**Background**
Shops that weld large steel frames lose hours turning work and moving welders round it. They need a nine-axis gantry welding robot: a six-axis MIG arm carried on three linear axes over work that a crane sets down. We expect to sell 20 a year.

**Goals**
- The arm's base travels at least 4.5 m along, 1.8 m across and 1.4 m up and down, at 400, 400 and 150 mm/s.
- The arm reaches at least 1.5 m to its wrist centre. It carries 6 kg, centred 150 mm in front of the tool flange and 100 mm off its axis.
- The wire tip returns to a taught point within 0.5 mm.
- The nozzle is cleaned without an operator, and nobody climbs up each week to grease.

**Constraints**
- Everything on the floor stands in a strip 7.5 m by 2.2 m. The working side stays open to the crane. Height stays under 7 m, and no lift at installation exceeds 3 t.
- Tool flange to ISO 9409-1-40-4-M6.
- One existing controller drives all nine axes: 200 V servos, 24 V brakes, absolute encoders. It and the 500 A welding source (60 % duty) stand in cabinets outside.
- Wire comes from 250 kg drums, 500 mm across and 760 mm high. Air is at 6 bar.
- Spatter and grinding dust are constant. Welding current must not pass through bearings.
- No axis may drop when power fails or the emergency stop is pressed.
- Works cost under 80,000 euros, without controller and welding source.
- The maker is a general machine builder. It cuts, folds, welds, turns, mills (parts to about 0.6 m), grinds, prints plastics and paints, and it buys from foundries, forges, moulders, extruders, spinners, gear cutters and electronics firms.

**Design reasoning**

**Keeping one side open**

The crane decides the layout. A portal with legs on both sides would spread the load well, but its front legs and their rail would stand where the work comes in. An arm on a floor track leaves the air free, but with about 1.7 m of reach it cannot work down into a wide frame from above. So I put two columns at the back, a track across them, and a cantilever that travels along the track. A vertical ram hangs beside the cantilever with the arm upside down under it.

The travels come out at 5,180, 2,030 and 1,550 mm. The worst case is the ram fully out, 2.89 m in front of the track's middle. I estimate 870 kg for saddle, ram and arm, and 650 kg for the cantilever, centred 1.5 m out. That gives 9.81 × (870 × 2.89 + 650 × 1.5) = 34 kN m.

Stiffness rules. The cantilever is a 350 x 400 x 12 hollow section, in which 34 kN m gives only 34 × 10⁶ / (2.04 × 10⁶) = 17 MPa; the track's welds, the bolts and the anchors have still to be worked out. From the pedestal's end to the ram is 2.56 m, and 8.5 kN there bends it 0.55 mm. The ram hangs 555 mm to one side, so the beam is also twisted; an HEB 400 beam has under a hundredth of the torsional stiffness. Each column is two 350 x 300 x 12 tubes welded into one, 600 deep. With the whole moment on one column its top turns 0.0004 rad, which is 1.2 mm at the ram.

The track is two 150 x 350 side beams tied by seven cross members, with an open trough between. A lid would stiffen it, but the X chain and the buffers live in that trough. I estimate that the ram dips 2.6 mm more at mid-span than over a column. The dip repeats, so the controller corrects it from a sag table.

**Guiding and driving two tonnes**

The X rails are 570 mm apart. The moment puts 34 / 0.57 / 3 = 20 kN on each of three blocks, and weight adds 3.4 kN. The offset ram loads them unevenly, and I estimate 27 kN on the worst. Size 45 roller blocks with C = 116 kN suit that, and the rear three take uplift. Y and Z use size 35 ball guides.

A turning ball screw does not suit X. A 50 mm screw, about 44 mm at the root and 5.3 m long, may turn at 15.1 × 10⁷ × 44 / 5,300² = 240 rpm, which is only 200 mm/s even at a coarse 50 mm lead. So X has a module 3 rack and a 60 mm pinion behind a 20:1 gearbox. The 3 kW motor gives 5.5 kN rated, and 2.1 t at 1.5 m/s² needs 3.2 kN. Y could take a coarse screw, but using the same gearbox, pinion and mesh plate saves a second set of parts. Its 1.5 kW gives 2.8 kN against 1.3 kN. Both run at 500 mm/s.

Z is the reverse: slow, short and always loaded. The ram and arm weigh about 655 kg, or 6.4 kN. A 50 x 10 screw needs 6,400 × 0.010 / (2π × 0.9) = 11 N m, so the motor drives it with no gearbox. At most 1.9 m of screw stands between nut and fixed bearing, which allows about 1,850 rpm; 167 mm/s needs 1,000. Z is rated at 10 kN. The motor's brake holds the ram through a keyed jaw coupling, whose jaws still engage if the spider fails. When that motor is changed, the ram is let down onto its upper stop block. Still, whoever teaches a point stands under 655 kg that hang on one brake and one coupling, and that is a miss. Before release the screw itself must get a second spring-applied brake that holds the ram alone, against the 6,400 × 0.010 / (2π) = 10 N m with which the ram can turn it. The brake's seat on the screw, the way of its lead through the ram and the chains, and its output in the controller have still to be worked out, and the model has none of them. Until it is fitted and tested, nobody may work under the ram.

**An arm that nine-axis control can own**

A complete bought arm would bring its own controller, so I build one from bought servos and reducers. Shoulder offset, upper arm and forearm give 110 + 630 + √(940² + 125²) = 1,688 mm to the wrist centre.

Stretched level, J2 carries about 9.81 × (19 × 0.32 + 20 × 0.65 + 9 × 1.3 + 2 × 1.6 + 6 × 1.83) = 440 N m, against 555 rated. J3 sees about 150 against 240. The payload's lever from J5 is √(250² + 100²) = 269 mm, so J5 and J4 each need about 17 N m with the wrist's own weight, against 22 and 33. J6 needs 6 against 11. J1 stands vertical and only accelerates; it has 400.

These sums choose the metals. The base and turret are iron, since their weight falls on the ram and not on J2. The elbow holds about 4 litres of metal; in iron it would weigh about 18 kg more and add about 115 N m, which leaves J2 no margin. So upper arm, elbow and wrist fork are A356. A preloaded M12 head, at about 60 kN on 111 mm², would press 540 MPa into that aluminium, so 5 mm steel rings lie under the J2 and J3 hub screws.

J1 to J3 have cycloidal reducers and the wrist has strain-wave units. J4 is hollow, and a fixed guard tube inside its turning drive tube keeps the wrist's leads off it.

**What twenty a year will pay for**

The cost limit rules out dies and special sections. The frame is sawn hollow section and laser- or plasma-cut plate, welded. Sand patterns are affordable for the five arm castings; they ask for 1.5° of draft or more, and 3 to 7 mm of stock on the main machined faces. The upper arm is 0.80 m long, too much for our 0.6 m mill, so a shop that can bore both its hubs must be found before release. The J2 and J3 covers are spun, and most of the sheet guards are folded. The track guards come in three lengths a side to suit the press brake.

The rail pads, up to 3.2 m long, are far too big for our mill. They are welded on, stress-relieved and ground, with 0.5 mm of stock. A row of reamed 8 mm pins locates each master rail where a milled shoulder normally would.

**Getting wire and current to the torch**

One chain cannot follow both Y and Z, so the Z chain starts in a tray on the saddle and follows Z alone. All three chains are enclosed against spatter and bend at 215 mm, eight times the 26 mm welding cable. From the drum the wire has two long conduit runs, so an assist feeder on the cantilever shares the pull with the feeder on the ram. Both drive blocks are insulated, and a laminate flange and bushes part the torch bracket from the arm. The torch cable hangs outside the arm, where it is easily changed.

**Erecting and greasing it**

Columns are levelled on set screws, anchored and grouted. The track is bolted on, then rails, carriage and cantilever. Ram, screw and saddle are built on the bench and hung as one; the arm follows, then chains and cables. Two lubricators feed every guide block, both pinions and the ball nut, by seven lines on the carriage and ten on the saddle.

**Check against the brief**

- Travels: met, 5.18, 2.03 and 1.55 m between buffers against 4.5, 1.8 and 1.4; the end switches act about 10 mm before each.
- Speeds: met by the drive ratings, 500, 500 and 167 mm/s for 400, 400 and 150.
- Reach: met, 1.69 m for 1.5. Payload of 6 kg: met on static torque at every joint; bearing moments and acceleration are to be tested.
- Return within 0.5 mm: to be tested, with the sag table, at mid-span and over the columns. Each rack mesh is drawn with 0.3 mm of backlash, which its mesh plate must first close up.
- Nozzle cleaning: a reamer, wire cutter and sprayer stand on the right column; the cycle is to be tested.
- Greasing: the lubricators end the weekly rounds only if a fill lasts longer; the refill interval is to be worked out from the feed rates, then tested.
- Floor strip: met, 6.3 by 1.9 m within 7.5 by 2.2, with nothing standing in front; the cantilever overhangs the work, so it is run to one end while the crane loads.
- Height: met, 6.19 m of 7 with the ram fully up.
- Heaviest lift: met by estimate, the track at 1.9 t of 3.
- Tool flange, air and drum: met, with four M6 on 40 mm and 6 bar at the cleaner; the drum stand takes drums up to 520 mm. Controller supply: voltages and encoders are as asked; whether it has 56 A peaks for X and Z, and an output for the second Z brake, must be asked of the buyer.
- Welding current: insulated by design; the resistance and the 500 A duty are to be tested.
- Spatter and dust: chains are enclosed and guards fitted, but the racks lie open until covers or wipers are designed; to be tested.
- Power failure and emergency stop: missed on Z, where one brake and one coupling hold the ram; all nine motors have spring-applied brakes, and holding and stopping are to be tested.
- Works cost: not costed, so the 80,000 euros aren't shown; parts and hours must be priced before release. Rolled sections, sand castings, ground seats and the shared X and Y drive serve it.

I accept some limits. J5 has its full range only with J6 turned aside, and J2 only clear of the columns and track, with the forearm stretched out. The outside torch cable allows J4 and J6 together one turn each way. The racks are open gearing in a dusty shop and depend on their grease; that I don't accept, and the model still lacks their protection. Part of the elbow collar's front flange may freeze after its feed path closes. The flange stands on edge in the mould, so it gets a feeder of its own on top, which is cut off and ground flush, and an iron chill at the bottom, and I will have the first casting X-rayed there.

design.py (build123d, millimetres) builds the pieces and their assembly, and ends with product, the parts list, where each made piece names the folder of its shop programs. Part 1 of 6:

FILE: design.py
"""Nine-axis cantilever gantry welding robot: three linear axes carry an inverted six-axis arm with a MIG torch."""

import functools
import math
from bisect import bisect
from collections import namedtuple
from itertools import accumulate

from build123d import *


def grid(xs, ys):
    return [(x, y) for x in xs for y in ys]


def corners(a, b, x=0, y=0):
    return grid((x - a, x + a), (y - b, y + b))


def ring(circle, count, start=0, x=0, y=0):
    turns = [math.radians(start + 360 * k / count) for k in range(count)]
    return [(x + circle / 2 * math.cos(t), y + circle / 2 * math.sin(t)) for t in turns]


def row(count, pitch, y=0, x=0):
    return [(x + (k - (count - 1) / 2) * pitch, y) for k in range(count)]


# Metric screws: pitch, clearance hole, head, key, counterbore
PITCH = {3: 0.5, 4: 0.7, 5: 0.8, 6: 1, 8: 1.25, 10: 1.5, 12: 1.75, 16: 2, 20: 2.5, 22: 1.5, 40: 1.5}
CLEAR = {3: 3.4, 4: 4.5, 5: 5.5, 6: 6.6, 8: 9, 10: 11, 12: 13.5, 16: 17.5, 20: 22}
HEAD = {3: 5.5, 4: 7, 5: 8.5, 6: 10, 8: 13, 10: 16, 12: 18, 16: 24, 20: 30}
KEY = {3: 2.5, 4: 3, 5: 4, 6: 5, 8: 6, 10: 8, 12: 10, 16: 14, 20: 17}
SINK = {3: 6, 4: 8, 5: 10, 6: 11, 8: 15, 10: 18, 12: 20}
KEYS = {8: (3, 1.2), 14: (5, 2), 19: (6, 2.5), 22: (6, 2.5), 30: (8, 3), 32: (10, 3), 35: (10, 3)}  # DIN 6885 keys by shaft: width, and height above the shaft
KEY_ROOM = 0.3  # over a key, in its hub
PLAY, GRIP, LEAD_IN = 0.04, 0.02, 0.5  # a spigot's clearance, a press fit's interference, the chamfer at each seat
DRAFT, STOCK = 1.5, 3  # sand castings
CORD, GROOVE = 2, (2.7, 1.5)  # NBR O-rings, squeezed by a quarter
TRIM = (3, 4, 2)  # rubber edge trim in the cable holes: its lining, and the width and thickness of its lips
# Screws are of class 10.9 or better, and all are set with medium thread locker

# Rolled hollow sections: width, height, wall, corner radius
Tube = namedtuple("Tube", "w h wall r")
COLUMN, BEAM, CROSS, LUG = Tube(350, 300, 12, 24), Tube(150, 350, 12, 24), Tube(200, 150, 8, 16), Tube(100, 50, 5, 10)
BOOM, RAM, CARRIER = Tube(350, 400, 12, 24), Tube(200, 300, 8, 16), Tube(100, 80, 8, 12)
OUTRIGGER, ELBOW_TUBE = Tube(80, 80, 5, 10), Tube(50, 50, 4, 8)
PLATE, RIB_T = 25, 20  # end plates and gussets of the weldments
# Columns, track, carriage, cantilever and ram are stress-relieved and straightened after welding; then their seats are ground flat, drilled and reamed.
# The rail pads are too long for the mill, so a row of pins, reamed in line, stands for a master rail's milled shoulder
FACING, GROUND = 5, 0.5  # stock on a face that is milled, and on one that is ground
RAIL_PIN, RAIL_PIN_H = (8, 18), 4

# Profile rail guides with flange blocks: long roller blocks of size 45 (C = 116 kN, against 27 kN on the worst) and HGW35 ball blocks
Guide = namedtuple("Guide", "w h pitch screw sink block_w block_l top gap holes block_screw")
GUIDE45 = Guide(45, 38, 105, 12, 17, 120, 190, 60, 8, corners(40, 50), 12)
GUIDE35 = Guide(34, 29, 80, 8, 12, 100, 112, 48, 7.5, corners(31, 41), 10)
MODULE, PINION_TEETH, BACKLASH, RACK, RACK_SINK = 3, 20, 0.15, 29, 11
TOOTH, PINION_R = math.pi * MODULE, MODULE * PINION_TEETH / 2
RACK_TO_PINION = RACK - MODULE + PINION_R
X_RACK_TEETH, Y_RACK_TEETH = 114, 99
RACK_SCREWS, RACK_HOLE_Y, RACK_DOWEL = 8, -10, (8, 40)  # each length has two dowels, reamed once it is set to its neighbour

# AC servo motors with brake and absolute encoder: flange, pilot, bolt circle, screw, shaft, its length, body length, power, mass
Servo = namedtuple("Servo", "frame pilot circle screw shaft reach length watts grams")
X_SERVO, Y_SERVO = Servo(130, 110, 145, 8, 22, 50, 230, 3000, 12500), Servo(130, 110, 145, 8, 22, 50, 180, 1500, 9000)
Z_SERVO = Servo(180, 114.3, 200, 12, 35, 79, 208, 2900, 19500)
SERVO100, SERVO80 = Servo(100, 95, 115, 8, 19, 45, 182, 1500, 5600), Servo(80, 70, 90, 6, 19, 35, 150, 750, 3100)
SERVO60, SERVO40 = Servo(60, 50, 70, 5, 14, 30, 97, 200, 1250), Servo(40, 30, 45, 3, 8, 25, 92, 100, 600)
STATOR_SHARE, BRAKE_SHARE, SPIGOT = 0.64, 0.82, 3  # where stator and brake end along the body; height of a pilot
# Planetary gearbox of the X and Y drives, and the slotted plate that sets the mesh; a jack screw behind it takes the thrust of the teeth
GEARBOX, GEARBOX_L, GEARBOX_NOSE, GEARBOX_RATIO, GEARBOX_BOLTS = 115, 130, 90, 20, ring(130, 4, 45)
PINION_AT, PINION_W, PINION_BORE = 80, 26, 32
MESH_PLATE, MESH_BOLTS, DRIVE_HOLE = (188, 148, 20), corners(78, 55), 100
MESH_WASHER = (10.5, 28, 4)  # DIN 6340, hardened
JACK, JACK_AT, JACK_SCREWS, JACK_SCREW_L = (60, 20, 20), (45, -92), row(2, 40), 25

# Columns
COLUMN_X, TRACK_Z = 2810, 2920
COLUMN_TOP = TRACK_Z - 2 * PLATE
BASE_PLATE, BASE_FORWARD = (650, 1200), 140
ANCHORS = grid((-265, 0, 265), (-680, 400)) + grid((-265, 265), (-390, -125, 125))  # for M24 anchors
LEVELLERS = grid((-190, 190), (-680, 400))  # M20 set screws level each column before it is grouted
FRONT_GUSSET, FOOT_GUSSET, HEAD_GUSSET = (400, 940), (145, 390), (105, 300)
GUSSET_X, GUSSET_Y = 100, 260
HEAD_PLATE = (650, 840)
HEAD_BOLTS, HEAD_DOWELS = grid((-270, 270), (-360, -150, 150, 360)) + [(0, -365), (0, 365)], [(-270, -50), (270, 50)]
HEAD_DOWEL_IN = 16
DUCT, DUCT_Z, DUCT_T = (60, 210), 1300, 3  # cable duct on the outer face of the left column
CABLE_X, RISER_OFF = -COLUMN.w / 2 - DUCT[0] / 2, 3  # middle of the duct, and where the cables rise in it
PAD, PAD_BOLTS, EARTH_AT = (160, 15), corners(60, 60), (14, 0)  # tapped pads for the connector box and the cleaner's bracket
BOX, BOX_Z, BOX_WALL, LID_SCREWS = (85, 240, 300), 1150, 3, corners(111, 141)  # connector box
GLAND_FRAME, GLAND_SCREWS = (70, 280, 20), [(0, -128), (0, 128)]  # it grips the cables on top of each column

# Track; each side beam is a 6 m length and a stub, butt-welded where they lie on a column
# With Y out, the open trough lets the ram dip 2.6 mm more at mid-span than at a column; that repeats, and the controller's sag table takes it out
TRACK_L, TRACK_W, END_T, NOTCH_W = 6500, 760, 10, 430
BEAM_L, BEAM_Y, DECK = TRACK_L - 2 * END_T, (TRACK_W - BEAM.w) / 2, TRACK_Z + BEAM.h
BEAM_SEAM = 5980 - BEAM_L / 2  # a 6 m length with both ends sawn square
TROUGH_W, TROUGH_Z = TRACK_W - 2 * BEAM.w, 3100
CROSS_X, LUG_X = [x for x, _ in row(7, COLUMN_X / 3)], 1625
X_RAIL_L, X_RAIL_Y, X_RACK_Y = 3 * X_RACK_TEETH * TOOTH, 285, 194  # a rail is as long as three racks; the blocks have 58 to spare at the left buffer
X_PAD, X_PAD_Y = (160, 20 - GROUND), 245
X_SEAT = DECK + X_PAD[1]
GUARD_H, GUARD_FOOT, GUARD_LIP, GUARD_T, GUARD_SCREWS = 190, 48, 26, 2, row(5, 500, TRACK_W / 2 - 34)
GUARD_AT, GUARD_L = row(3, BEAM_L / 3), BEAM_L / 3 - 2  # three lengths a side, which suit the brake
TRAY_W, TRAY_H, TRAY_T = 226, 55, 3
X_TRAY_L, X_TRAY_JOINT = 3050, 150
BIG_BUFFER, Y_BUFFER, Z_BUFFER = (80, 80, 12, 16), (50, 63, 10, 16), (63, 50, 10, 36)  # diameter, length, stud and its length
X_BUFFER = (3080, 160, 3220)  # its face, and the place of its axis
CAM, Y_CAM_H, CAM_ROWS = (80, 8, 10), 13, 14  # switch cams, tacked on after grinding, which pass within 3 of sensors that reach 5
SWITCH, SWITCH_SCREWS = (70, 48, 47), row(2, 54)

# Enclosed drag chains: width, height, bend radius; their links, and the dividers that give the welding cable a lane of its own, are not drawn
CHAIN_W, CHAIN_H, CHAIN_R, CHAIN_WALL, CHAIN_END, CHAIN_LUG = 200, 60, 215, 1.5, 30, 5
CHAIN_SCREWS, CHAIN_BOSS = (-88, 88), 12
HOOD_T, HOOD_W, CHEEK = 5, CHAIN_W + 24, (110, 58, 8)

# X carriage; x is counted from the middle of the cantilever
X_AT, X_RANGE = -2730, (-30, 5150)
X_BLOCKS = grid((-310, 0, 310), (-X_RAIL_Y, X_RAIL_Y))
CAR_X, CAR_W, CAR_T, CAR_Z = (-455, 530), 704, 30 - GROUND, X_SEAT + GUIDE45.top
CAR_TOP, CAR_WING = CAR_Z + CAR_T, (625, -140)  # the wing carries the lubricator, beside the chain's loop
BEARER, BEARER_X = (50, 660, 130 - GROUND), 215
ROOT_BOLTS, ROOT_DOWEL = [y for y in (-230, -150, -70, 70, 150, 230)], 110
X_DRIVE, X_SWITCH, X_LUBRICATOR, X_CABLE_HOLE = (-348, X_RACK_Y - RACK_TO_PINION), (150, -195), (560, -216), (385, -195)
LUBRICATOR, LUBRICATOR_H, LUBRICATOR_SCREWS, HOSE_HOLE = 100, dict(X=200, Y=150), corners(42, 42), 36
STRIKER_LEG, STRIKER_NOSE, STRIKER_Y, STRIKER_FACE = 100, 140, 145, (90, 15)  # its face covers the whole buffer
X_CHAIN_FIXED, X_CHAIN_BEND, X_CHAIN_END = -50, 360, 420
X_BRACKET_L, X_BRACKET_FOOT, X_BRACKET_LIP, X_BRACKET_SCREWS = 310, (105, 48), (150, 70), row(2, 60, 140, 52)  # x is counted from the chain's end

# Cantilever
ROOT_PLATE, ROOT_Z = (690, 680), CAR_TOP + BEARER[2]
BOOM_Y, CAP_T, BOOM_Z, ROOT_TOP = (-3270, 340), 12, 3915, ROOT_Z + PLATE
PEDESTAL_H, PEDESTAL_X = BOOM_Z - BOOM.h / 2 - ROOT_TOP, 150
BOOM_TOP = BOOM_Z + BOOM.h / 2
ROOT_GUSSET, ROOT_GUSSET_Y = (150, 470), (-300, 0, 300)
RIB, RIB_X = (15, 90), 135
X_LANES, Y_LANES, Z_LANES = dict(rear=50, front=-45, wire=-88), dict(rear=8, front=-58, wire=73), dict(front=0, wire=-60)  # where the bundles lie in the chains
LOOM_HOLE_Y, LOOM_Z, LOOM_HOLE, PEDESTAL_HOLE = 60, ROOT_TOP + 80, 80, (-160, ROOT_TOP + 65)  # where the cables and the wire pass the pedestal
Y_RAIL_L, Y_RAIL_MID, Y_RAIL_Z, Y_RACK_Z, PAD_T = 2800, -1840, 160, 105, 15 - GROUND
Y_UPPER_PAD, Y_LOWER_PAD = (70, 190), (-190, -130)
Y_TRAY_L, Y_TRAY_MID, Y_TRAY_Z, TRAY_BRACKET, TRAY_PITCH = 2160, -2060, 4060, (210, 120, 12), 660
Y_CHAIN_X, Y_CHAIN_FIXED, Y_CHAIN_BEND, Y_CABLE_Z = -(BOOM.w + TRAY_W) / 2, -1850, -1990, Y_TRAY_Z + CHAIN_H / 2
ASSIST, ASSIST_Y, ASSIST_SCREWS = (110, 200, 80), -650, corners(72, 55, 0, 85)  # second wire drive, on the far side of the cantilever
ASSIST_NOSE, ASSIST_WIRE = 25, TRAY_W / 2 - Y_LANES["wire"]

# Y saddle; y is counted from the middle of the ram, z from the middle of the cantilever, x from the saddle's back. Its plate is bought ground flat
Y_AT, Y_RANGE = -890, (-2000, 30)
SADDLE_X = BOOM.w / 2 + PAD_T + GUIDE35.top
SADDLE_Y, SADDLE_H, SADDLE_T = (-290, 350), 430, 40
Y_BLOCKS, Z_BLOCKS, RISER = corners(220, Y_RAIL_Z), corners(98, 150), (65, 100, 90)
Y_DRIVE, Y_SWITCH = (257, Y_RACK_Z - RACK_TO_PINION), (-190, -8)
DOG, DOG_AT, Y_BUFFER_X = (55, 70, 50), (-205, -70), 30  # the dog that meets the Y buffers
SWITCH_ARM, SWITCH_ARM_AT, Z_SWITCH_X = (215, 25, 76), (222.5, -72), 228
LUBE_BOX, LUBE_BOX_Z, LUBE_BOX_T = (265, 200, 130), 20, 3
LUBE_X, LUBE_POST_X, LUBE_HOLE_X, SADDLE_HOLE = 195, 115, 62, (-115, 45)  # pump, post of the cover and hose holes
POST_Y, POST_FOOT, POST_SCREWS, Y_OUTRIGGER_L = -70, (90, 200, 15), (-82, -58, 58, 82), 705
Y_OUTRIGGER_TOP = Y_TRAY_Z + 2 * CHAIN_R - BOOM_Z
# The Z chain starts on the saddle, in a tray that rides between the ribs, so it follows Z alone; with the ram down it lies out to y = -1570
Z_TRAY_Y, Z_TRAY_Z, Z_TRAY_H = (-1600, 370), BOOM.h / 2 + 15, 70
TRAY_ARM_T, TRAY_ARM_TOP, TRAY_ARM_SCREWS = 12, 350, grid([SADDLE_T / 2], (130, 160, 190))
Z_CHAIN_FIXED, Z_CHAIN_BEND, Z_CHAIN_LEAN = -560, -1155, 25

# Ram; x and y are counted from its middle, z from its foot
RAM_Z, RAM_L, RAM_W, Z_RANGE = 3030, 2900, 300, (-1500, 50)
RAM_X = SADDLE_X + SADDLE_T + RISER[0] + GUIDE35.top + PAD_T + RAM_W / 2
RAM_TUBE_L, RAM_END = RAM_L - 2 * PLATE, RAM_W + 16
CARRIER_X, CARRIER_Y = (CARRIER.w - RAM_W) / 2, (RAM_W - CARRIER.h) / 2
Z_RAIL_L, Z_RAIL_MID, Z_RAIL_Y, Z_PAD_W, Z_PAD_Y = 2240, 1650, Z_BLOCKS[-1][0], 60, 5
RAM_GUARD_X, RAM_GUARD_T, RAM_GUARD_LIP, RAM_GUARD_SCREWS = (-241, -120), 2, 11, [(-131, z) for z, _ in row(7, 440)]
OUTRIGGER_AT, OUTRIGGER_FOOT, OUTRIGGER_BOLTS, OUTRIGGER_REACH = (-51, 2810), (130, 120, 12), corners(52, 47), 305
FEEDER, FEEDER_Z = (170, 140, 260), RAM_L - OUTRIGGER_AT[1]  # wire feeder behind the ram
RAM_LOOM_X, RAM_LOOM_Z = 70, (520, 2730)  # where the cables leave and enter the ram
LIFTING_EYES = grid([RAM_LOOM_X], (-100, 100))  # M16 threads in the ram's head
# The wire's conduit never bends tighter than 1.2 mm wire springs back from, so it passes each wall at a slant, by a hole of its own
CONDUIT, CONDUIT_R, CONDUIT_HOLE = 13, 150, 50
INTO_RAM, OUT_OF_RAM = ((120, -185, 2660), (70, -70, 2500)), ((55, -70, 1000), (-25, 220, 560))
# 50 x 10 ball screw with its fixed end on top
SCREW_X, SCREW_D, SCREW_LEAD, NUT, NUT_FLANGE = -120, 50, 10, (75, 93), (110, 85, 16)
NUT_BOLTS = [p for start in (60, 90, 120) for p in ring(93, 2, start)]
NUT_BRACKET, NUT_BRACKET_BOLTS, NUT_Z = (116, 80), corners(38, 22), BOOM_Z - RAM_Z
THRUST, HOUSING, HOUSING_BORE, HOUSING_BOLTS, COVER_T = (40, 80, 18), (116, 159), 70, ring(97, 6, 30), 12
HOUSING_Z = RAM_L - PLATE + SPIGOT - HOUSING[1]
COUPLING, COUPLING_Z, SCREW_END, LOCKNUT = (64, 80), 2778, 30, (62, 20)
STOP_BLOCK, STOP_WAIST, STOP_EAR, STOP_PAD, STOP_BUFFER_X, STOP_BOLTS = (86, 132, 50), 70, 25, (60, 20 - GROUND), -80, corners(53, 14)
BUFFER_PAD = 20  # it keeps a stop block off the ball nut's screws when its buffer is squeezed
STOP_GAP = NUT_BRACKET[1] / 2 + Z_BUFFER[1] + BUFFER_PAD + STOP_BLOCK[2] / 2
STOP_Z = (NUT_Z - Z_RANGE[1] - STOP_GAP, NUT_Z - Z_RANGE[0] + STOP_GAP)
TAIL_BEARING, THIN_BEARING, CIRCLIP = (25, 52, 15), (25, 37, 7), (23.9, 30, 1.2)  # 6205, 6805, DIN 471

# Arm, described upright with x forward; it hangs upside down
SHOULDER_X, SHOULDER_Z, UPPER_L, ELBOW_RISE, FOREARM_L, WRIST_L = 110, 525, 630, 125, 940, 100
POSE = dict(j1=0, j2=-48.5, j3=38, j4=0, j5=69, j6=0)  # from the upper arm upright and the forearm level
LIMITS = dict(j1=(-170, 170), j2=(-90, 160), j3=(-207, 63), j4=(-190, 190), j5=(-140, 140), j6=(-360, 360))  # safety-rated limits in the controller; J1 has a stop too
# Cycloidal reducers of sizes 50C, 60N and 25N; the output face is z = 0
Cycloid = namedtuple("Cycloid", "flange body hub length front back bolts screw hub_bolts hub_screw pin bore")
RV50C = Cycloid(222, 182, 150, 68, 28, 50, ring(204, 8, 22.5), 10, ring(122, 9), 10, ring(122, 1, 180), 44)
RV60N = Cycloid(183, 160, 140, 69.5, 26, 50, ring(171, 16), 6, ring(105, 6), 12, ring(105, 1, 90), 26)
RV25N = Cycloid(133, 113, 94, 62, 23, 43, ring(123, 16), 5, ring(70, 6), 10, ring(70, 1, 90), 26)
J1_RATIO, J2_RATIO, J3_RATIO = 121, 145.61, 126
PIN_SLOT = (12, 8, 3.5, 10)  # each reducer is centred by its spigot; its pin only clocks it, in a radial slot
RV_PILOT, INPUT_GEAR, CENTRE_GEAR, CABLE_TUBE = 4, (24, 15, 34), (132, 13), 50
CENTRE_STEP, CENTRE_BEARING = (66, 10), (60, 78, 10)  # the centre gear's small step, which drives the cranks, and its two 6812 bearings
SEAT_RING_T = 5  # steel rings spread the load of the J2 and J3 hub screws over the aluminium
# Strain-wave units with crossed-roller bearings, sizes 20 hollow, 20 flat and 17 flat
Wave = namedtuple("Wave", "case hub nose length bolts screw hub_bolts hub_screw pin")
WAVE_J4 = Wave(92, 70, 28, 40, ring(82, 8, 22.5), 4, ring(54, 8), 5, ring(54, 1, 22.5))
WAVE_J5 = Wave(70, 50, 9, 38, ring(62, 8, 22.5), 3, ring(26, 6), 4, ring(41, 1, 30))
WAVE_J6 = Wave(64, 44, 4, 28, ring(57, 8, 22.5), 3, ring(36, 2, 70) + ring(36, 2, 110), 4, ring(18, 1, 67.5))
J4_RATIO, J5_RATIO, J6_RATIO = 50, 100, 50
# Base
ARM_FLANGE, ARM_BOLTS, ARM_DOWELS, ARM_JACKS = (300, 20), corners(125, 125), [(135, -90), (135, 90)], [(-90, -135), (-90, 135)]  # holes
BASE_R, BASE_H, BASE_WALL, BASE_DECK, BASE_BACK, BASE_BOX_W = 148, 140, 10, 118, -232, 196
BASE_FLOOR = 10  # the box for plugs and board reaches out past the ram's foot, so a cast floor shuts it against dust and fingers
SERVICE_PLATE, SERVICE_Z, SERVICE_SCREWS, SERVICE_WINDOW = (164, 112, 3), 66, corners(73, 47), (128, 84)
BOARD, BOARD_Z, BOARD_HOLES, BOARD_GAP = (116, 48, 1.6), 15, grid((-54, 54), (-10, 20)), 30  # encoder supply and battery board
BOARD_PITCH, BOARD_ROW, BOARD_INLET = 16, 19, -16  # its six encoder sockets, and the socket of the loom
CELL_AT, CELL_PEGS = (0, 2), [(23.24, -6), (-23.24, 6)]  # Keystone 2460 holder for an AA cell
PLUG, PLUG_AT, PLUG_SCREWS, PLUG_WINDOW, PLUG_GLAND, PLUG_INSIDE = (113, 43, 74), (0, -20), corners(51.5, 16), (86, 35), (75, 50), 12  # size 16 B bulkhead housing for power
SIGNAL_PLUG, SIGNAL_AT, SIGNAL_SCREWS, SIGNAL_HOLE = (26, 62), (0, 24), corners(9.9, 9.9), 20  # M23 flange socket for the encoders
J1_STOP_X, J1_STOP, J1_LUG = -168, (20, 34, 35), (16, 182, 148, 178, 206)  # the turret's lug meets the stop's sleeve at 171 degrees each way
# Turret
J1_FACE = BASE_H - RV_PILOT
TURRET_R, TURRET_Z, GEAR_ROOM, J1_MOTOR_X = 142, (145, 265), (116, 218, 240), -(CENTRE_GEAR[0] + INPUT_GEAR[0]) / 2
WAIST, TURRET_RIBS, TURRET_RIB_W = (129, 192), (-70, -25, 20), 12  # above the reducer the drum steps in, between ribs
MOTOR_BOSS, CHIN_Z = (-156, 122, 228), 200  # back, width and underside of the J1 motor's boss; it and the neck's chin pass over the J1 stop
TUBE_SEAL, GREASE_PORTS = (CABLE_TUBE, 62, 7), [(-9, -82), (-9, 82)]
TUBE_SEAL_Z = GEAR_ROOM[2] + CENTRE_BEARING[2] + 1
NECK = [(196, 84, 174, -50, 50, 3), (245, 80, 184, -62, 64, 3.4), (295, 90, 186, -62, 68, 3.4), (335, 84, 186, -60, 70, 3.2), (375, 52, 188, -58, 72, 3.2), (410, 30, 192, -57, 73, 3.4), (490, 24, 196, -57, 74, 3.5)]
NECK_ROOM = [(222, 134, 168, -38, 38, 3), (262, 130, 173, -50, 52, 3.2), (295, 102, 175, -51, 57, 3.2), (335, 96, 175, -49, 59, 3.2), (375, 66, 177, -47, 61, 3.2), (400, 48, 178, -46, 62, 3.2)]
NECK_WINDOW, NECK_PAD, NECK_SIDE = (38, 48, 17, 143, 326), (58, 72, 8, 146, 248), 72  # width, height, corner and place of the window and the flat pad on each side
NECK_CHEEK, NECK_POCKET = ((110, 312), (120, 407), (30, 407)), ((103, 337), (110, 398), (52, 398))
J2_R, J2_FACES, J2_OUT, J2_FLOOR, J2_MOTOR_Y, J2_RECESS = 111, (-62, 85), -72, 0, 25, 150
J1_GUARD_X, J1_GUARD, J1_GUARD_BACK, J1_GUARD_T = -151, (112, 54, 165), 80, 3  # width, reach and height of its cheeks; height of its back
J1_GUARD_FOOT, J1_GUARD_SCREWS = (19, 5), row(2, 56, 13)
COVER_T_SPUN, COVER_EDGE, COVER_HOLE = 1.5, 12, 22  # the spun covers of the J2 and J3 motors
LOOM_GUARD, LOOM_GUARD_T = (130, 100, 15, -60, 96), 3  # the ear that keeps the loom off the J2 motor's side
# Upper arm; y is counted from its parting
UPPER_Y, UPPER_OUT = -110, -34
UPPER_ROWS = [(30, -84, 84, -30, 22, 4), (120, -76, 74, -31, 22, 4), (250, -62, 54, -31, 22, 3.6), (400, -54, 48, -30, 22, 3.4), (530, -55, 54, -30, 22, 3.6), (615, -58, 58, -30, 22, 4)]
UPPER_ROOM = [(112, -68, 66, -23, 14, 4), (250, -54, 46, -23, 14, 3.6), (400, -46, 40, -22, 14, 3.4), (548, -47, 46, -22, 14, 3.6)]
UPPER_WINDOWS, WINDOW = (200, 460), (76, 48)
UPPER_HOLDS, ELBOW_HOLDS = [(x + u, 12) for x in UPPER_WINDOWS for u in (-16, 16)], [(-42, 150), (85, 105), (195, 108)]  # M6, by which the castings are held for machining
ELBOW_PLUG_Y = (60, 61, 64)  # set screws shut the elbow's afterwards; the first pair fills and drains the J4 gear room
UPPER_RIB, UPPER_RIB_IN, UPPER_RIB_X = (9, 31), 10, (50, 590)  # width and top of the three ribs on the outer face, and how far the outer two lie from its edges
UPPER_PADS, UPPER_PAD_Y = ((160, 280, -98), (400, 510, -86)), 20  # two hollow pads on the front edge: their ends and their face
UPPER_BAND, UPPER_WALL = (16, 5, 34), 8  # two bands cross the rear edge: width, rise and half their depth
Hub = namedtuple("Hub", "x r rim bore well")
SHOULDER_HUB, ELBOW_HUB, HUB_FLOOR = Hub(0, 100, 80, 132, 70), Hub(UPPER_L, 74, 61, 100, 36), 18
# The loom runs in ring holders: two on the shoulder drum, two on the upper arm's inner face and one behind the elbow
LOOM_POST, SHOULDER_RINGS, UPPER_RINGS, UPPER_RING_Z, UPPER_RING_SEAT = 25, (-90, 35), (272, 322), 25, 34
# Elbow
J3_R, J3_FACES, J3_OUT, J3_FLOOR, J3_MOTOR_Y, J3_RECESS = 87, (-70, 70), -80, -12, 12, 120
ELBOW_X = (-60, 290)
ELBOW_ROWS = [(-72, 70, 242, -61, 61, 3.8), (20, 60, 244, -63, 63, 3.4), (75, 55, 240, -63, 63, 3), (130, 60, 206, -61, 61, 2.4), (185, 64, 186, -60, 60, 2)]
COLLAR, COLLAR_BOSS, COLLAR_BOSS_AT = (67, 168), 44, (235, 154)  # the collar's radius and where it begins; a tapped boss on each of its sides
HAND_HOLE, HAND_HOLE_AT, HAND_HOLE_Y, LID, LID_BOLTS = 84, (40, 178), 68, (112, 4), ring(98, 8, 22.5)  # a round lid on each side
J4_WALL, J4_SEAL = (-31, -21), (38, 50, 7)  # a cast wall and a shaft seal shut the J4 gear room off
ELBOW_ROOM = [(J4_WALL[1], 94, 234, -53, 53, 3.5), (20, 94, 236, -55, 55, 3.3), (75, 72, 231, -55, 55, 2.9), (130, 68, 197, -53, 53, 2.3), (156, 69, 186, -54, 54, 2.1), (180, 66, 184, -59, 59, 2), (272, 66, 184, -59, 59, 2)]
HOLDER_AT, HOLDER_SEAT, HOSE_Y, HOSE = (260, ELBOW_RISE), 65, 130, 24  # holder of the torch cable
J4_MODULE, J4_TEETH, J4_FACE_W, J4_BACKLASH = 1.5, (24, 40), (14, 12), 0.06  # the pair is hardened, and runs in grease in its own room
J4_MOTOR_Z = J4_MODULE * sum(J4_TEETH) / 2
J4_PLATE, J4_PLATE_Z, J4_PLATE_BOLTS = (112, 156, 12), 34, corners(43, 42, 0, 26)
J4_GUARD, J4_GUARD_W, J4_GUARD_T, J4_GUARD_SCREWS = ((81, 0), (111, 0), (88, 101), (24, 101)), (52, 100), 3, row(2, 80, 91)  # it is folded round the back of the J4 motor
LEAD_GUARD, LEAD_GUARD_T, LEAD_GUARD_SCREWS = (72, 56, 108, (-21, 13)), 2, row(2, 92)  # a bridge over the wrist's leads: width, height, width over its feet, and its edges
DRIVE_TUBE, DRIVE_TUBE_X, J4_GEAR_X, TUBE_KEY, TUBE_KEY_X = (26, 18), (-68, 306), -56, (4, 16), (-42, 295)
# The guard tube stands still inside the drive tube and keeps the wrist's leads off it
GUARD_TUBE, GUARD_TUBE_X, GUARD_BUSH, GUARD_HOLDER, GUARD_HOLDER_SCREWS = (16, 1), (-79, 345), (20, 12), (32, 12), row(2, 48)
TUBE_KEY_TOP = (THIN_BEARING[0] + TUBE_KEY[0]) / 2 + 0.2
# Forearm and wrist; x is counted from the wrist centre
J4_OUT = ELBOW_X[1] + WAVE_J4.length
FOREARM_D, FOREARM_WEB, FOREARM_TAPER = 116, 12, (425, 480)
FORK_ROOT, FORK_FLANGE, FORK_BORE, FORK_PILOT, FORK_BOLTS = -440, (104, 12), 68, 76, corners(17, 42)
FORK_DOWEL = [(0, 45)]
FORK_ROWS = [(-434, -37, 37, -37, 37, 2), (-408, -37, 37, -39, 39, 2.2), (-375, -37, 37, -49, 49, 3.5), (-335, -37, 37, -56, 56, 6), (-220, -35, 35, -56, 56, 6), (-100, -36, 36, -56, 56, 6), (-10, -39, 39, -56, 56, 6)]
FORK_ROOM = [(-385, -28, 28, -33, 33, 3), (-335, -29, 29, -43, 43, 5), (-220, -28, 28, -43, 43, 5), (-124, -28, 28, -43, 43, 5)]
FORK_R, FORK_SIDE, FORK_GAP, FORK_DEPTH, FORK_WINDOW_X = 43, 51, 35, 112, -185
J5_OUT, J5_MOTOR_X, J5_PLATE, J5_PLATE_SCREWS = 32, -282, (84, 48, 6), row(2, 64)
PULLEY, BELT, BELT_Y = (30, 12), (9, 1.5), 77  # HTD 3M, 32 teeth and 660 long; teeth not drawn
SIDE_COVER_X, SIDE_COVER_W, SIDE_COVER_H, COVER_WALL = -332, 60, (37, 18), 3
COVER_POSTS, COVER_POST = (-225, -70), (14, 12)
SIDE_COVER_SCREWS = grid(COVER_POSTS, (-23.5, 23.5))
WRIST_PLUG, WRIST_PLUG_X, WRIST_PLUG_SCREWS, J5_LEAD_X = (30, 18, 10), (-262, -140), [(0, -12.5), (0, 12.5)], -314  # for J5 and J6, under the cable cover
TRUNNION, TRUNNION_SCREWS = (38, 56, 4, 16), ring(47, 4, 45)
WRIST_X, WRIST_SECTION, WRIST_POCKET = (-49, 51), (66, 64), (44, 94)
J6_PLATE_T, J6_PILOT, J6_DOWELS = 11, (50, 2), ring(54, 2, 90)  # the plate centres motor and reducer on each other
LEAD_WAY = (30, -10, 90)  # for the J6 motor's leads, beside its pocket: diameter, place and depth
J6_OUT = WRIST_X[1] + J6_PLATE_T + WAVE_J6.length
TOOL_FLANGE, TOOL_BOLTS, TOOL_DOWEL, TOOL_PILOT = 50, ring(40, 4, 45), ring(40, 1), (25, 6)  # ISO 9409-1-40-4-M6
INSULATOR_D, INSULATOR_T, BRACKET_DOWEL, INSULATING_BUSH = 66, 12, ring(40, 1, 180), (8, 13, 2)  # they part the torch's bracket from the robot's metal
# Torch, in the plane of the flange's axis; its body stands at this angle to that axis, and its neck is the usual 45 degree one
TORCH_ANGLE, TORCH_AT, TORCH_BRACKET_T = 70, (35, -42), 8
TORCH_BODY, TORCH_BORE, TORCH_BEND, TORCH_NECK = (30, 108), 10, 45, (4, 55, 168)
MOUNT_X, MOUNT_D, MOUNT_H, CLAMP = 76, 50, 50, (36, 40)  # the collision sensor, and the length and width of its clamp
TORCH_SCREWS, TORCH_DOWELS = corners(12, 12, MOUNT_X), row(2, 34, 0, MOUNT_X)

# Torch cleaner on the right column, and the wire drum
CLEANER_Z, CLEANER_AT, CLEANER_FOOT, CLEANER_SCREWS = 815, (-110, -625), (120, 1065, 10), corners(47, 47)
DRUM_AT, DRUM, DRUM_HOOD = (-50, 865), (500, 760), (140, 300)
DRUM_DECK, DRUM_DECK_Z, DRUM_RAIL = (550, 10), 65, Tube(30, 30, 3, 6)
DRUM_FOOT, DRUM_FOOT_AT, DRUM_ANCHOR = (150, 8), 225, (48, 48)  # a flat plate under each corner, with a hole for an M12 anchor
DRUM_GUIDE, DRUM_GUIDE_T = (90, 95, 110), 5  # the corner fittings: width, reach and height
DRUM_ROOM = 536  # between the guides, for drums up to 520


# ---------------------------------------------------------------- features

MID, LOW, HIGH = Align.CENTER, Align.MIN, Align.MAX
UP, DOWN = (MID, MID, LOW), (MID, MID, HIGH)
Cut = namedtuple("Cut", "kind at size")
CUTS = []


def piece(make):
    """Builds a piece once, and keeps its name, its stock and its machined features with it."""
    @functools.cache
    @functools.wraps(make)
    def build(*sizes):
        CUTS.clear()
        part = make(*sizes)
        part.cuts, part.folder = list(CUTS), make.__name__[5:]
        return part
    return build


def note(kind, places, **size):
    CUTS.extend(Cut(kind, at, size) for at in places)


def on(side, level, spots=((0, 0),)):
    """Places on the face that looks toward side; a spot gives the two other coordinates."""
    k = "XYZ".index(side[1])
    out = [int(side[0] + "1") * (i == k) for i in range(3)]
    return [Plane((*spot[:k], level, *spot[k:]), (0, 1, 0) if k == 0 else (1, 0, 0), out).location for spot in spots]


def within(frames, places):
    return [frame * place for frame in (frames if isinstance(frames, list) else [frames]) for place in places]


def flat(spots, z=0):
    return on("+Z", z, spots)


def crossing(line, axis, level):
    """The two other coordinates, to the millimetre, at which a straight line passes a level."""
    (a, b), k = line, "XYZ".index(axis)
    return tuple(round(a[i] + (b[i] - a[i]) * (level - a[k]) / (b[k] - a[k])) for i in range(3) if i != k)


def sink(places, d, depth):
    with Locations(*places):
        Cylinder(d / 2, depth, align=DOWN, mode=Mode.SUBTRACT)


def drill(places, d, depth):
    note("drill", places, d=d, depth=depth)
    sink(places, d, depth)


def ream(places, d, depth, through=True):
    """A blind hole goes 2 deeper than its pin."""
    note("ream", places, d=d, depth=depth, through=through)
    sink(places, d, depth + 2 * (not through))


def tap(places, m, depth, through=False):
    note("tap", places, d=m, depth=depth, through=through)
    sink(places, m, depth)
    if not through:
        sink(places, round(m - PITCH[m], 1), depth + 2 * PITCH[m])


def counterbore(places, m, depth, deep):
    drill(places, CLEAR[m], depth)
    note("counterbore", places, d=SINK[m], depth=deep, rough=CLEAR[m])
    sink(places, SINK[m], deep)


def recess(places, d, depth, rough=0, fit=False):
    """A milled round pocket; rough is the hole that is there already. A fit has a lead-in."""
    note("recess", places, d=d, depth=depth, rough=rough, fit=fit)
    sink(places, d, depth)
    if fit:
        with Locations(*places):
            Cone(d / 2 - 0.1, d / 2 + LEAD_IN, LEAD_IN + 0.1, align=DOWN, mode=Mode.SUBTRACT)


def pocket(places, w, h, r, depth):
    note("pocket", places, w=w, h=h, r=r, depth=depth)
    for at in places:
        slab(Plane(at), rounded(w, h, r), 0, -depth, mode=Mode.SUBTRACT)


def skim(places, w, h, stock):
    """Faces a casting down to the place."""
    note("skim", places, w=w, h=h, depth=stock)
    with Locations(*places):
        Box(w, h, stock, align=UP, mode=Mode.SUBTRACT)


def rounded(w, h, r, x=0, y=0):
    with BuildSketch() as outline, Locations((x, y)):
        RectangleRounded(w, h, r) if r else Rectangle(w, h)
    return outline.sketch


def outline(*points, holes=()):
    """A plate's outline; holes are (x, y, diameter)."""
    with BuildSketch() as shape:
        Polygon(*points, align=None)
        for x, y, d in holes:
            with Locations((x, y)):
                Circle(d / 2, mode=Mode.SUBTRACT)
    return shape.sketch


def slab(plane, sketch, start, end, taper=0, mode=Mode.ADD):
    """The sketch on a plane, from one level to another."""
    extrude(plane.offset(start) * sketch, abs(end - start), plane.z_dir * math.copysign(1, end - start), taper=taper, mode=mode)


def block(x, y, z, mode=Mode.ADD):
    with Locations((min(x), min(y), min(z))):
        Box(*(abs(b - a) for a, b in (x, y, z)), align=(LOW, LOW, LOW), mode=mode)


def boss(places, d, height):
    with Locations(*places):
        Cylinder(d / 2, height, align=UP)


def groove(inside, outside, height):
    with BuildPart() as room:
        Cylinder(outside / 2, height, align=UP)
        Cylinder(inside / 2, height, align=UP, mode=Mode.SUBTRACT)
    return room.part


def both(size):
    return -size / 2, size / 2


ALONG = {"X": Plane.YZ, "Y": Plane.ZX, "Z": Plane.XY}
FRONT = Plane.XZ  # x across and z up; its levels run toward -y


def sawn(axis, w, h, length, wall=0, r=0, centre=(0, 0)):
    """A length of bar or hollow section about the origin; w lies along the next axis."""
    note("saw", [Location()], axis=axis, w=w, h=h, length=length, wall=wall, r=r, centre=centre)
    slab(ALONG[axis], rounded(w, h, r, *centre), *both(length))
    if wall:
        slab(ALONG[axis], rounded(w - 2 * wall, h - 2 * wall, r - wall, *centre), *both(length), mode=Mode.SUBTRACT)


def folded(plane, points, t, length):
    """A strip bent along the points of its middle line, with an inside radius of 1.25 thicknesses."""
    note("fold", [plane.location], points=points, t=t, r=1.25 * t, length=length)
    with BuildSketch() as profile:
        with BuildLine():
            FilletPolyline(*points, radius=1.75 * t)
        trace(line_width=t)
    slab(plane, profile.sketch, *both(length))


def turned(outside, inside=()):
    """A round piece about z. Each profile is (diameter, z) from the lower end up; its outer corners are chamfered."""
    def broken(points, way):
        ends = [(points[0][0] - way * 9, points[0][1]), *points, (points[-1][0] - way * 9, points[-1][1])]
        out = []
        for a, b, c in zip(*(map(lambda p: Vector(p[0] / 2, p[1]), ends[k:]) for k in range(3))):
            to, on_ = (b - a).normalized(), (c - b).normalized()
            roomy = min((b - a).length, (c - b).length) > 2 * LEAD_IN
            out += [b - to * LEAD_IN, b + on_ * LEAD_IN] if way * to.cross(on_).Z > 0.99 and roomy else [b]
        return [(p.X, p.Y) for p in out]
    outer, inner = broken(outside, 1), broken(inside, -1) if inside else [(0, outside[0][1]), (0, outside[-1][1])]
    note("turn", [Location()], outer=outer, inner=inner if inside else [])
    revolve(FRONT * outline(*outer, *inner[::-1]), Axis.Z)


def steps(start, *rounds):
    """A turned profile from (diameter, end) pairs."""
    ends = [start, *(end for _, end in rounds)]
    return [point for (d, end), begin in zip(rounds, ends) for point in ((d, begin), (d, end))]


def gear(module, teeth, backlash):
    """Involute teeth at 20 degrees, the first on +x."""
    pitch = module * teeth / 2
    base, tip, root = pitch * math.cos(math.radians(20)), pitch + module, pitch - 1.25 * module
    involute = lambda r: math.tan(a := math.acos(min(base / r, 1))) - a
    half = lambda r: (math.pi * module / 2 - backlash) / (2 * pitch) + involute(pitch) - involute(r)
    polar = lambda r, a: (r * math.cos(a), r * math.sin(a))
    low = max(base, root)
    with BuildSketch() as wheel:
        with BuildLine():
            for k in range(teeth):
                a, gap = 2 * math.pi * k / teeth, 2 * math.pi / teeth
                for way in (-1, 1):
                    ThreePointArc(*(polar(r, a + way * half(r)) for r in (low, (low + tip) / 2, tip)))
                    if root < low:
                        Line(polar(root, a + way * half(low)), polar(low, a + way * half(low)))
                Line(polar(tip, a - half(tip)), polar(tip, a + half(tip)))
                Line(polar(root, a + half(low)), polar(root, a + gap - half(low)))
        make_face()
    return wheel.sketch


def key(shaft, z, play=0, mode=Mode.ADD):
    """A parallel key on +x, or its keyway."""
    width, over = KEYS[shaft]
    block((0, shaft / 2 + over + KEY_ROOM * bool(play)), both(width + play), z, mode)


def tube_keyway(z):
    block((0, TUBE_KEY_TOP), both(TUBE_KEY[0] + PLAY / 2), z, Mode.SUBTRACT)


def section(x, y0, y1, z0, z1, n):
    """A casting's outline across X; n is 2 for an ellipse and 6 for nearly square. Both halves lean in from z = 0."""
    y, half, edges = (y0 + y1) / 2, (y1 - y0) / 2, []
    for high in (z1, z0):
        lean = math.tan(math.radians(DRAFT)) * abs(high)
        turns = [k * math.pi / 400 for k in range(401)]
        rise = [abs(math.sin(t)) ** (2 / n) if 0 < k < 400 else 0 for k, t in enumerate(turns)]
        fine = [Vector(x, y + (half - lean * r) * math.copysign(abs(math.cos(t)) ** (2 / n), math.cos(t)), high * r) for t, r in zip(turns, rise)]
        run = [0, *accumulate((b - a).length for a, b in zip(fine, fine[1:]))]
        spots = [(bisect(run, s := run[-1] * k / 12) - 1, s) for k in range(1, 12)]
        points = [fine[0], *(fine[i] + (fine[i + 1] - fine[i]) * ((s - run[i]) / (run[i + 1] - run[i])) for i, s in spots), fine[-1]]
        ways = [Vector(0, -lean, way * high).normalized() * (run[-1] / 12) for way in (1, -1)]
        edges.append(Edge.make_spline(points, ways, parameters=list(range(13)), scale=False))
    return Wire(edges)


def between(rows, x):
    """The row at x, on smooth curves through rows (x, y0, y1, z0, z1, n) that never overshoot them."""
    rates = [[(v - u) / (b[0] - a[0]) for u, v in zip(a, b)] for a, b in zip(rows, rows[1:])]
    slopes = [rates[0], *([2 * p * q / (p + q) if p * q > 0 else 0 for p, q in zip(a, b)] for a, b in zip(rates, rates[1:])), rates[-1]]
    k = min(bisect([r[0] for r in rows], x), len(rows) - 1) - 1
    h = rows[k + 1][0] - rows[k][0]
    t = (x - rows[k][0]) / h
    return [(1 + 2 * t) * (1 - t) ** 2 * a + t * (1 - t) ** 2 * h * p + t * t * (3 - 2 * t) * b + t * t * (t - 1) * h * q for a, b, p, q in zip(rows[k], rows[k + 1], slopes[k], slopes[k + 1])]


def evenly(start, end, count):
    return [start + (end - start) * k / (count - 1) for k in range(count)]


def flowing(rows, at, count=14):
    """A smooth body through its rows, lofted at even steps."""
    return Solid.make_loft([at * section(*between(rows, x)) for x in evenly(rows[0][0], rows[-1][0], count)])


LYING, STANDING = Plane((0, 0, 0), (1, 0, 0), (0, -1, 0)), Plane((0, 0, 0), (0, 0, 1), (0, 1, 0))  # lofts along x and z, parted at y = 0


def barrel(x, z, r, faces, edge, rim=0):
    """A cast drum along y, drafted both ways from y = 0, with rounded edges. With a rim, its first face ends a cone."""
    slope = math.tan(math.radians(DRAFT))
    nose = [(rim, faces[0]), (r + slope * faces[0] / 4, faces[0] / 4)] if rim else [(r + slope * faces[0], faces[0])]
    with BuildSketch() as half:
        Polygon((0, faces[0]), *nose, (r, 0), (r - slope * faces[1], faces[1]), (0, faces[1]), align=None)
        fillet([v for v in half.vertices() if v.X > 0 and abs(v.Y) > 1], edge)
    revolve(Pos(x, 0, z) * half.sketch, Axis((x, 0, z), (0, 1, 0)))


def either_way(sketch, reach, taper=2 * DRAFT):
    """A cast rib, pad or core print, drafted both ways from y = 0."""
    for way in (-reach, reach):
        slab(FRONT, sketch, 0, way, taper)


def softened(r, *points):
    """An outline with round corners."""
    with BuildSketch() as shape:
        Polygon(*points, align=None)
        fillet(shape.vertices(), r)
    return shape.sketch


def cored(x, z, d, floor, mouth):
    """A drafted pocket along y that the pattern leaves, with stock for boring it to d."""
    with Locations(*on("+Y" if mouth > floor else "-Y", floor, [(x, z)])):
        Cone(d / 2 - STOCK - abs(mouth - floor) * math.tan(math.radians(2)), d / 2 - STOCK, abs(mouth - floor), align=UP, mode=Mode.SUBTRACT)


def drafted(x, z, reach=160):
    """Trims a casting that is parted at y = 0, so that its flat ends draw."""
    with BuildPart() as wedge:
        either_way(rounded(x[1] - x[0], z[1] - z[0], 0, sum(x) / 2, sum(z) / 2), reach, DRAFT)
    add(wedge.part, mode=Mode.INTERSECT)


# ---------------------------------------------------------------- bought parts

def hexagon(across):
    with BuildSketch() as shape:
        RegularPolygon(across / 2, 6, major_radius=False)
    return shape.sketch


@piece
def make_screw(standard, m, length):
    """ISO 4762 cap screw, ISO 7380 button head, ISO 4017 hexagon bolt or ISO 4026 set screw."""
    with BuildPart() as screw:
        Cylinder(m / 2, length, align=DOWN)
        if standard == "ISO4017":
            slab(Plane.XY, hexagon(1.5 * m), 0, 0.625 * m)
        elif standard == "ISO4762":
            Cylinder(HEAD[m] / 2, m, align=UP)
            slab(Plane.XY, hexagon(KEY[m]), 0.45 * m, m, mode=Mode.SUBTRACT)
        elif standard == "ISO7380":
            r = {4: 3.8, 5: 4.75, 6: 5.25}[m]
            revolve(FRONT * outline((0, 0), (r, 0), (r, 0.1 * m), (0.45 * r, 0.55 * m), (0, 0.55 * m)), Axis.Z)
            slab(Plane.XY, hexagon(0.6 * m), 0.15 * m, m, mode=Mode.SUBTRACT)
        else:
            slab(Plane.XY, hexagon(m / 2), -0.4 * length, 0, mode=Mode.SUBTRACT)
    return screw.part


@piece
def make_nut(m):
    """ISO 7040, with a nylon insert."""
    across, body, height = {6: (10, 5.2, 7), 8: (13, 6.8, 9.2)}[m]
    with BuildPart() as nut:
        slab(Plane.XY, hexagon(across), 0, body)
        boss(on("+Z", 0), across - 1.5, height)
        sink(on("+Z", height), m, height)
    return nut.part


@piece
def make_weld_nut():
    """DIN 929 M8."""
    with BuildPart() as nut:
        slab(Plane.XY, hexagon(14), 0, 6.5)
        tap(on("+Z", 6.5), 8, 6.5, through=True)
    return nut.part


@piece
def make_insulating_bush():
    """z = 0 lies under its collar."""
    d, collar, t = INSULATING_BUSH
    with BuildPart() as bush:
        boss(on("+Z", 0), collar, t)
        boss(on("-Z", 0), d, TORCH_BRACKET_T - 0.2)
        sink(on("+Z", t), 6.2, t + TORCH_BRACKET_T)
    return bush.part


@piece
def make_dowel(d, length):
    with BuildPart() as pin:
        Cylinder(d / 2, length, align=UP)
        chamfer(pin.edges().filter_by(GeomType.CIRCLE), d / 10)
    return pin.part


@piece
def make_ring(bore, outside, width):
    """A bearing ring, seal, bush or washer."""
    with BuildPart() as part:
        Cylinder(outside / 2, width, align=UP)
        Cylinder(bore / 2, width, align=UP, mode=Mode.SUBTRACT)
    return part.part


@piece
def make_o_ring(bore):
    with BuildPart() as seal:
        Torus((bore + CORD) / 2, CORD / 2)
    return seal.part


@piece
def make_trim(hole, wall):
    """It lines a hole in a wall whose face is z = 0."""
    lining, lip, t = TRIM
    with BuildPart() as trim:
        boss(on("-Z", 0), hole, wall)
        boss(on("+Z", 0) + on("-Z", -wall), hole + 2 * lip, t)
        sink(on("+Z", t), hole - 2 * lining, wall + 2 * t)
    return trim.part

@piece
def make_gland_frame(cables):
    """Split, with a rubber insert that grips each cable; cables are (x, y, diameter)."""
    w, length, t = GLAND_FRAME
    with BuildPart() as frame:
        slab(Plane.XY, rounded(w, length, 8), 0, t)
        for x, y, d in cables:
            sink(on("+Z", t, [(x, y)]), d + 0.2, t)
        drill(flat(GLAND_SCREWS, t), CLEAR[6], t)
    return frame.part


@piece
def make_tube_key():
    w, length = TUBE_KEY
    with BuildPart() as bar:
        slab(Plane.XY, rounded(w, length - 0.2, w / 2 - 0.05), *both(w))
    return bar.part


@piece
def make_hose_holder(height):
    """A hinged ring on a post; z = 0 is the shoulder of its stud."""
    with BuildPart() as holder:
        boss(on("+Z", 0), 14, height)
        boss(on("+X", -8, [(0, height)]), HOSE + 12, 16)
        sink(on("+X", 8, [(0, height)]), HOSE + 2, 16)
        boss(on("-Z", 0), 6, 7)
    note("thread", on("+Z", 0), d=6, depth=7)
    return holder.part


@piece
def make_circlip():
    with BuildPart() as clip:
        Cylinder(CIRCLIP[1] / 2, CIRCLIP[2], align=UP)
        Cylinder(CIRCLIP[0] / 2, CIRCLIP[2], align=UP, mode=Mode.SUBTRACT)
        block((0, CIRCLIP[1]), both(2), (0, CIRCLIP[2]), Mode.SUBTRACT)
    return clip.part


def bearing_rings(bore, outside, width):
    split = round(bore + 0.32 * (outside - bore), 1)
    return make_ring(bore, split, width), make_ring(split + 0.1, outside, width)


@piece
def make_floating_ring(bore, outside, width, outer):
    split, play = round(bore + 0.32 * (outside - bore), 1), 0.05 * outer
    with BuildPart() as part:
        Cylinder((outside if outer else split) / 2, width, align=UP)
        Cylinder((split + 0.1 if outer else bore) / 2, width, align=UP, mode=Mode.SUBTRACT)
        with Locations((0, 0, width / 4 - play)):
            add(groove(split - 1, split + 8 + 2 * play, width / 2 + 2 * play), mode=Mode.SUBTRACT if outer else Mode.ADD)
    return part.part


def rail_section(g, play=0):
    side = [(g.w / 2, 0), (g.w / 2, 0.3 * g.h), (g.w / 2 - 5, 0.45 * g.h), (g.w / 2 - 5, 0.58 * g.h), (g.w / 2, 0.73 * g.h), (g.w / 2, g.h - 3), (g.w / 2 - 3, g.h + play)]
    return outline(*[(y + play, z) for y, z in side], *[(-y - play, z) for y, z in side[::-1]])


def rail_holes(g, length, y=0):
    return row(math.ceil(length / g.pitch), g.pitch, y)


def rail_pins(g, length, y=0):
    """At every fourth screw, along the rail's -y side."""
    return row(math.ceil(length / g.pitch / 4), 4 * g.pitch, y - (g.w + RAIL_PIN[0]) / 2)


def rack_holes(teeth):
    return row(RACK_SCREWS, teeth * TOOTH / RACK_SCREWS, RACK_HOLE_Y)


def rack_dowels(teeth):
    return row(2, teeth * TOOTH * (1 - 2 / RACK_SCREWS), RACK_HOLE_Y)


@piece
def make_rail(size, length):
    g = {45: GUIDE45, 35: GUIDE35}[size]
    with BuildPart() as rail:
        slab(Plane.YZ, rail_section(g), *both(length))
        counterbore(flat(rail_holes(g, length), g.h), g.screw, g.h, g.sink)
    return rail.part


@piece
def make_guide_block(size):
    g = {45: GUIDE45, 35: GUIDE35}[size]
    with BuildPart() as runner:
        block(both(g.block_l), both(0.72 * g.block_w), (g.gap, g.top - 2))
        block(both(0.7 * g.block_l + 4), both(g.block_w), (g.top - 22, g.top))
        slab(Plane.YZ, rail_section(g, 0.05), *both(g.block_l), mode=Mode.SUBTRACT)
        tap(flat(g.holes, g.top), g.block_screw, 22, through=True)
    return runner.part


@piece
def make_rack(teeth):
    """Its back lies on y = 0 and its teeth point to -y; each end is the middle of a gap."""
    flank, pitch_line = math.tan(math.radians(20)), MODULE - RACK
    half = lambda y: (TOOTH / 2 - BACKLASH) / 2 + (y - pitch_line) * flank
    root, start = pitch_line + 1.25 * MODULE, -teeth * TOOTH / 2
    edge = [(x + way * half(y), y) for x, _ in row(teeth, TOOTH) for way, y in ((-1, root), (-1, -RACK), (1, -RACK), (1, root))]
    with BuildPart() as rack:
        slab(Plane.XY, outline((start, 0), (start, root), *edge, (-start, root), (-start, 0)), 0, RACK)
        counterbore(flat(rack_holes(teeth), RACK), 8, RACK, RACK_SINK)
        ream(flat(rack_dowels(teeth), RACK), RACK_DOWEL[0] + PLAY / 4, RACK)
    return rack.part


@piece
def make_pinion():
    with BuildPart() as pinion:
        slab(Plane.XY, gear(MODULE, PINION_TEETH, BACKLASH), 0, PINION_W)
        sink(on("-Z", 0), PINION_BORE + PLAY, PINION_W - 4)
        key(PINION_BORE, (0, PINION_W - 4), PLAY, Mode.SUBTRACT)
        drill(on("+Z", PINION_W), CLEAR[8], 4)
    return pinion.part


def motor_bolts(s, x=0, y=0):
    return ring(s.circle, 4, 45, x, y)


def motor_flange(s):
    return round(s.frame / 8)


def motor_outline(s):
    """The square body, with a way for the driver at each corner."""
    with BuildSketch() as shape:
        RectangleRounded(s.frame, s.frame, 0.15 * s.frame)
        with PolarLocations(s.circle / 2 - HEAD[s.screw] / 2 - 0.3, 4, 45):
            Rectangle(s.frame, HEAD[s.screw] + 2, align=(LOW, MID), mode=Mode.SUBTRACT)
    return shape.sketch


def motor_sockets(s):
    """Mouths of the power and the encoder socket on +x; the smallest motor has flying leads, and its encoder's slants toward the shaft's end."""
    power, signal = (0.66 * s.frame, 0.66 * s.frame) if s.frame > 40 else (s.frame / 2, s.frame / 2 - 2)
    return (power, 0, -0.54 * s.length), (signal, 0, -0.91 * s.length)


LEAD_SLANT = 30


@piece
def make_stator(s):
    """Flange, frame and windings. The flange's face is z = 0 and the shaft points to +z."""
    back, (power, _) = -STATOR_SHARE * s.length, motor_sockets(s)
    with BuildPart() as stator:
        slab(Plane.XY, rounded(s.frame, s.frame, min(0.15 * s.frame, 8)), -motor_flange(s), 0)
        slab(Plane.XY, motor_outline(s), back, -motor_flange(s))
        boss(on("+Z", 0), s.pilot - PLAY, SPIGOT - 0.5)
        boss(on("+X", 0, [power[1:]]), 0.22 * s.frame, power[0])
        drill(flat(motor_bolts(s)), CLEAR[s.screw], motor_flange(s))
        sink(on("+Z", SPIGOT), s.shaft + 0.1, s.length)
        sink(on("+Z", -0.12 * s.length), 0.52 * s.frame + 1, 0.44 * s.length)
    return stator.part


@piece
def make_rotor(s):
    """Shaft with its key, magnets, brake disc and encoder disc."""
    with BuildPart() as rotor:
        boss(on("+Z", -0.72 * s.length), s.shaft, 0.72 * s.length + s.reach)
        boss(on("+Z", -0.55 * s.length), 0.52 * s.frame, 0.42 * s.length)
        boss(on("+Z", -0.72 * s.length), 0.62 * s.frame, 0.03 * s.length)
        boss(on("+Z", -0.91 * s.length), s.shaft / 2, 0.2 * s.length)
        boss(on("+Z", -0.91 * s.length), 0.36 * s.frame, 0.015 * s.length)
        key(s.shaft, (0.4 * s.reach, s.reach - 1))
        if s.shaft == 19:
            tap(on("+Z", s.reach), 5, 16)
    return rotor.part


@piece
def make_brake(s):
    """Spring-applied, released by 24 V."""
    front, back = -STATOR_SHARE * s.length, -BRAKE_SHARE * s.length
    with BuildPart() as brake:
        slab(Plane.XY, motor_outline(s), back, front) if s.frame < 180 else boss(on("+Z", back), 0.72 * s.frame, front - back)
        sink(on("+Z", front), 0.62 * s.frame + 2, 0.08 * s.length + 0.3)
        sink(on("+Z", front), s.shaft / 2 + 1, front - back)
    return brake.part


@piece
def make_encoder(s):
    front, (_, signal) = -BRAKE_SHARE * s.length, motor_sockets(s)
    d = min(0.8 * s.frame, 76)
    with BuildPart() as encoder:
        boss(on("+Z", -s.length), d, s.length + front)
        fillet(encoder.edges().group_by(Axis.Z)[0], 0.04 * s.frame)
        if s.frame > 40:
            boss(on("+X", 0, [signal[1:]]), min(0.16 * s.frame, 18), signal[0] if s.frame < 180 else d / 2 + 20)
        else:
            boss([Pos(signal) * Rot(0, 180 + LEAD_SLANT, 0)], 4.5, 8)
        sink(on("+Z", front), 0.36 * s.frame + 3, 0.12 * s.length)
    return encoder.part


@piece
def make_gearbox():
    with BuildPart() as case:
        slab(Plane.XY, rounded(GEARBOX, GEARBOX, 8), -20, 0)
        boss(on("-Z", 0), GEARBOX - 3, GEARBOX_L)
        slab(Plane.XY, rounded(X_SERVO.frame, X_SERVO.frame, 8), -GEARBOX_L, 28 - GEARBOX_L)
        boss(on("+Z", 0), GEARBOX_NOSE - PLAY, PINION_AT - 20)
        tap(flat(GEARBOX_BOLTS), 8, 16)
        sink(on("-Z", -GEARBOX_L), X_SERVO.pilot, SPIGOT)
        sink(on("-Z", -GEARBOX_L), 82, GEARBOX_L - 15)
        sink(on("+Z", PINION_AT), 40.1, GEARBOX_L)
    return case.part


@piece
def make_gearbox_output():
    """Planet carrier and output shaft."""
    end = PINION_AT + PINION_W - 4.5
    with BuildPart() as shaft:
        boss(on("+Z", 25 - GEARBOX_L), 80, GEARBOX_L - 41)
        boss(on("+Z", -16), 40, PINION_AT + 16)
        boss(on("+Z", 0), PINION_BORE, end)
        key(PINION_BORE, (PINION_AT, end))
        sink(on("-Z", 25 - GEARBOX_L), 1.3 * X_SERVO.shaft, X_SERVO.reach - 24)
        tap(on("+Z", end), 8, 20)
    return shaft.part


CYCLOIDS = {50: RV50C, 60: RV60N, 25: RV25N}
RV_BEARING, RV_SEAL, RV_FACE = (14, 12), 6, 10  # what a main bearing adds to the hub's diameter, and its width; width of the seal; where the case begins
CASE_GROOVE, HUB_RING = 3.5, 33  # an O-ring lies so far behind the flange, and one of this bore round the middle of the output face


def cycloid_bearings(r):
    return flat([(0, 0)], -RV_FACE - RV_SEAL - RV_BEARING[1]) + flat([(0, 0)], -r.length)


@piece
def make_cycloid_case(size):
    r = CYCLOIDS[size]
    with BuildPart() as case:
        boss(on("-Z", -RV_FACE), r.body - PLAY, r.length - RV_FACE)
        boss(on("-Z", -r.front), r.flange, r.back - r.front)
        sink(on("+Z", 0), r.hub + 2, r.length)
        sink(on("+Z", -RV_FACE), r.hub + RV_BEARING[0], RV_SEAL + RV_BEARING[1])
        sink(on("-Z", -r.length), r.hub + RV_BEARING[0], RV_BEARING[1])
        drill(flat(r.bolts, -r.front), CLEAR[r.screw], r.back - r.front)
        with Locations((0, 0, -r.back - CASE_GROOVE - GROOVE[0] / 2)):
            add(groove(r.body - 2 * GROOVE[1], r.body, GROOVE[0]), mode=Mode.SUBTRACT)
    return case.part


@piece
def make_cycloid_carrier(size):
    """Output shaft with its cranks, discs and dowel; the hollow size carries the cable tube."""
    r = CYCLOIDS[size]
    with BuildPart() as carrier:
        boss(on("-Z", 0), r.hub - PLAY, r.length)
        boss(flat(r.pin), 8 - PLAY, 8)
        if r is RV50C:
            boss(on("-Z", 0), CABLE_TUBE - PLAY, TURRET_Z[1] - J1_FACE)
            with Locations((0, 0, -r.length)):
                add(groove(CABLE_TUBE - PLAY, CENTRE_BEARING[1] + PLAY / 2, CENTRE_STEP[1] + CENTRE_BEARING[2]), mode=Mode.SUBTRACT)
                add(groove(CABLE_TUBE - PLAY, CENTRE_BEARING[1] - 6, CENTRE_STEP[1] + CENTRE_BEARING[2] + 1), mode=Mode.SUBTRACT)
        else:
            sink(on("-Z", -r.length), INPUT_GEAR[2] + 2, 20)
            with Locations((0, 0, -GROOVE[1])):
                add(groove(HUB_RING + 2 * (CORD - GROOVE[0]), HUB_RING + 2 * CORD, GROOVE[1]), mode=Mode.SUBTRACT)
        sink(on("+Z", 0), r.bore, TURRET_Z[1])
        tap(flat(r.hub_bolts), r.hub_screw, 22)
    return carrier.part


CENTRE_SEATS = (J1_FACE + RV50C.length - CENTRE_STEP[1] - CENTRE_BEARING[2], GEAR_ROOM[2])
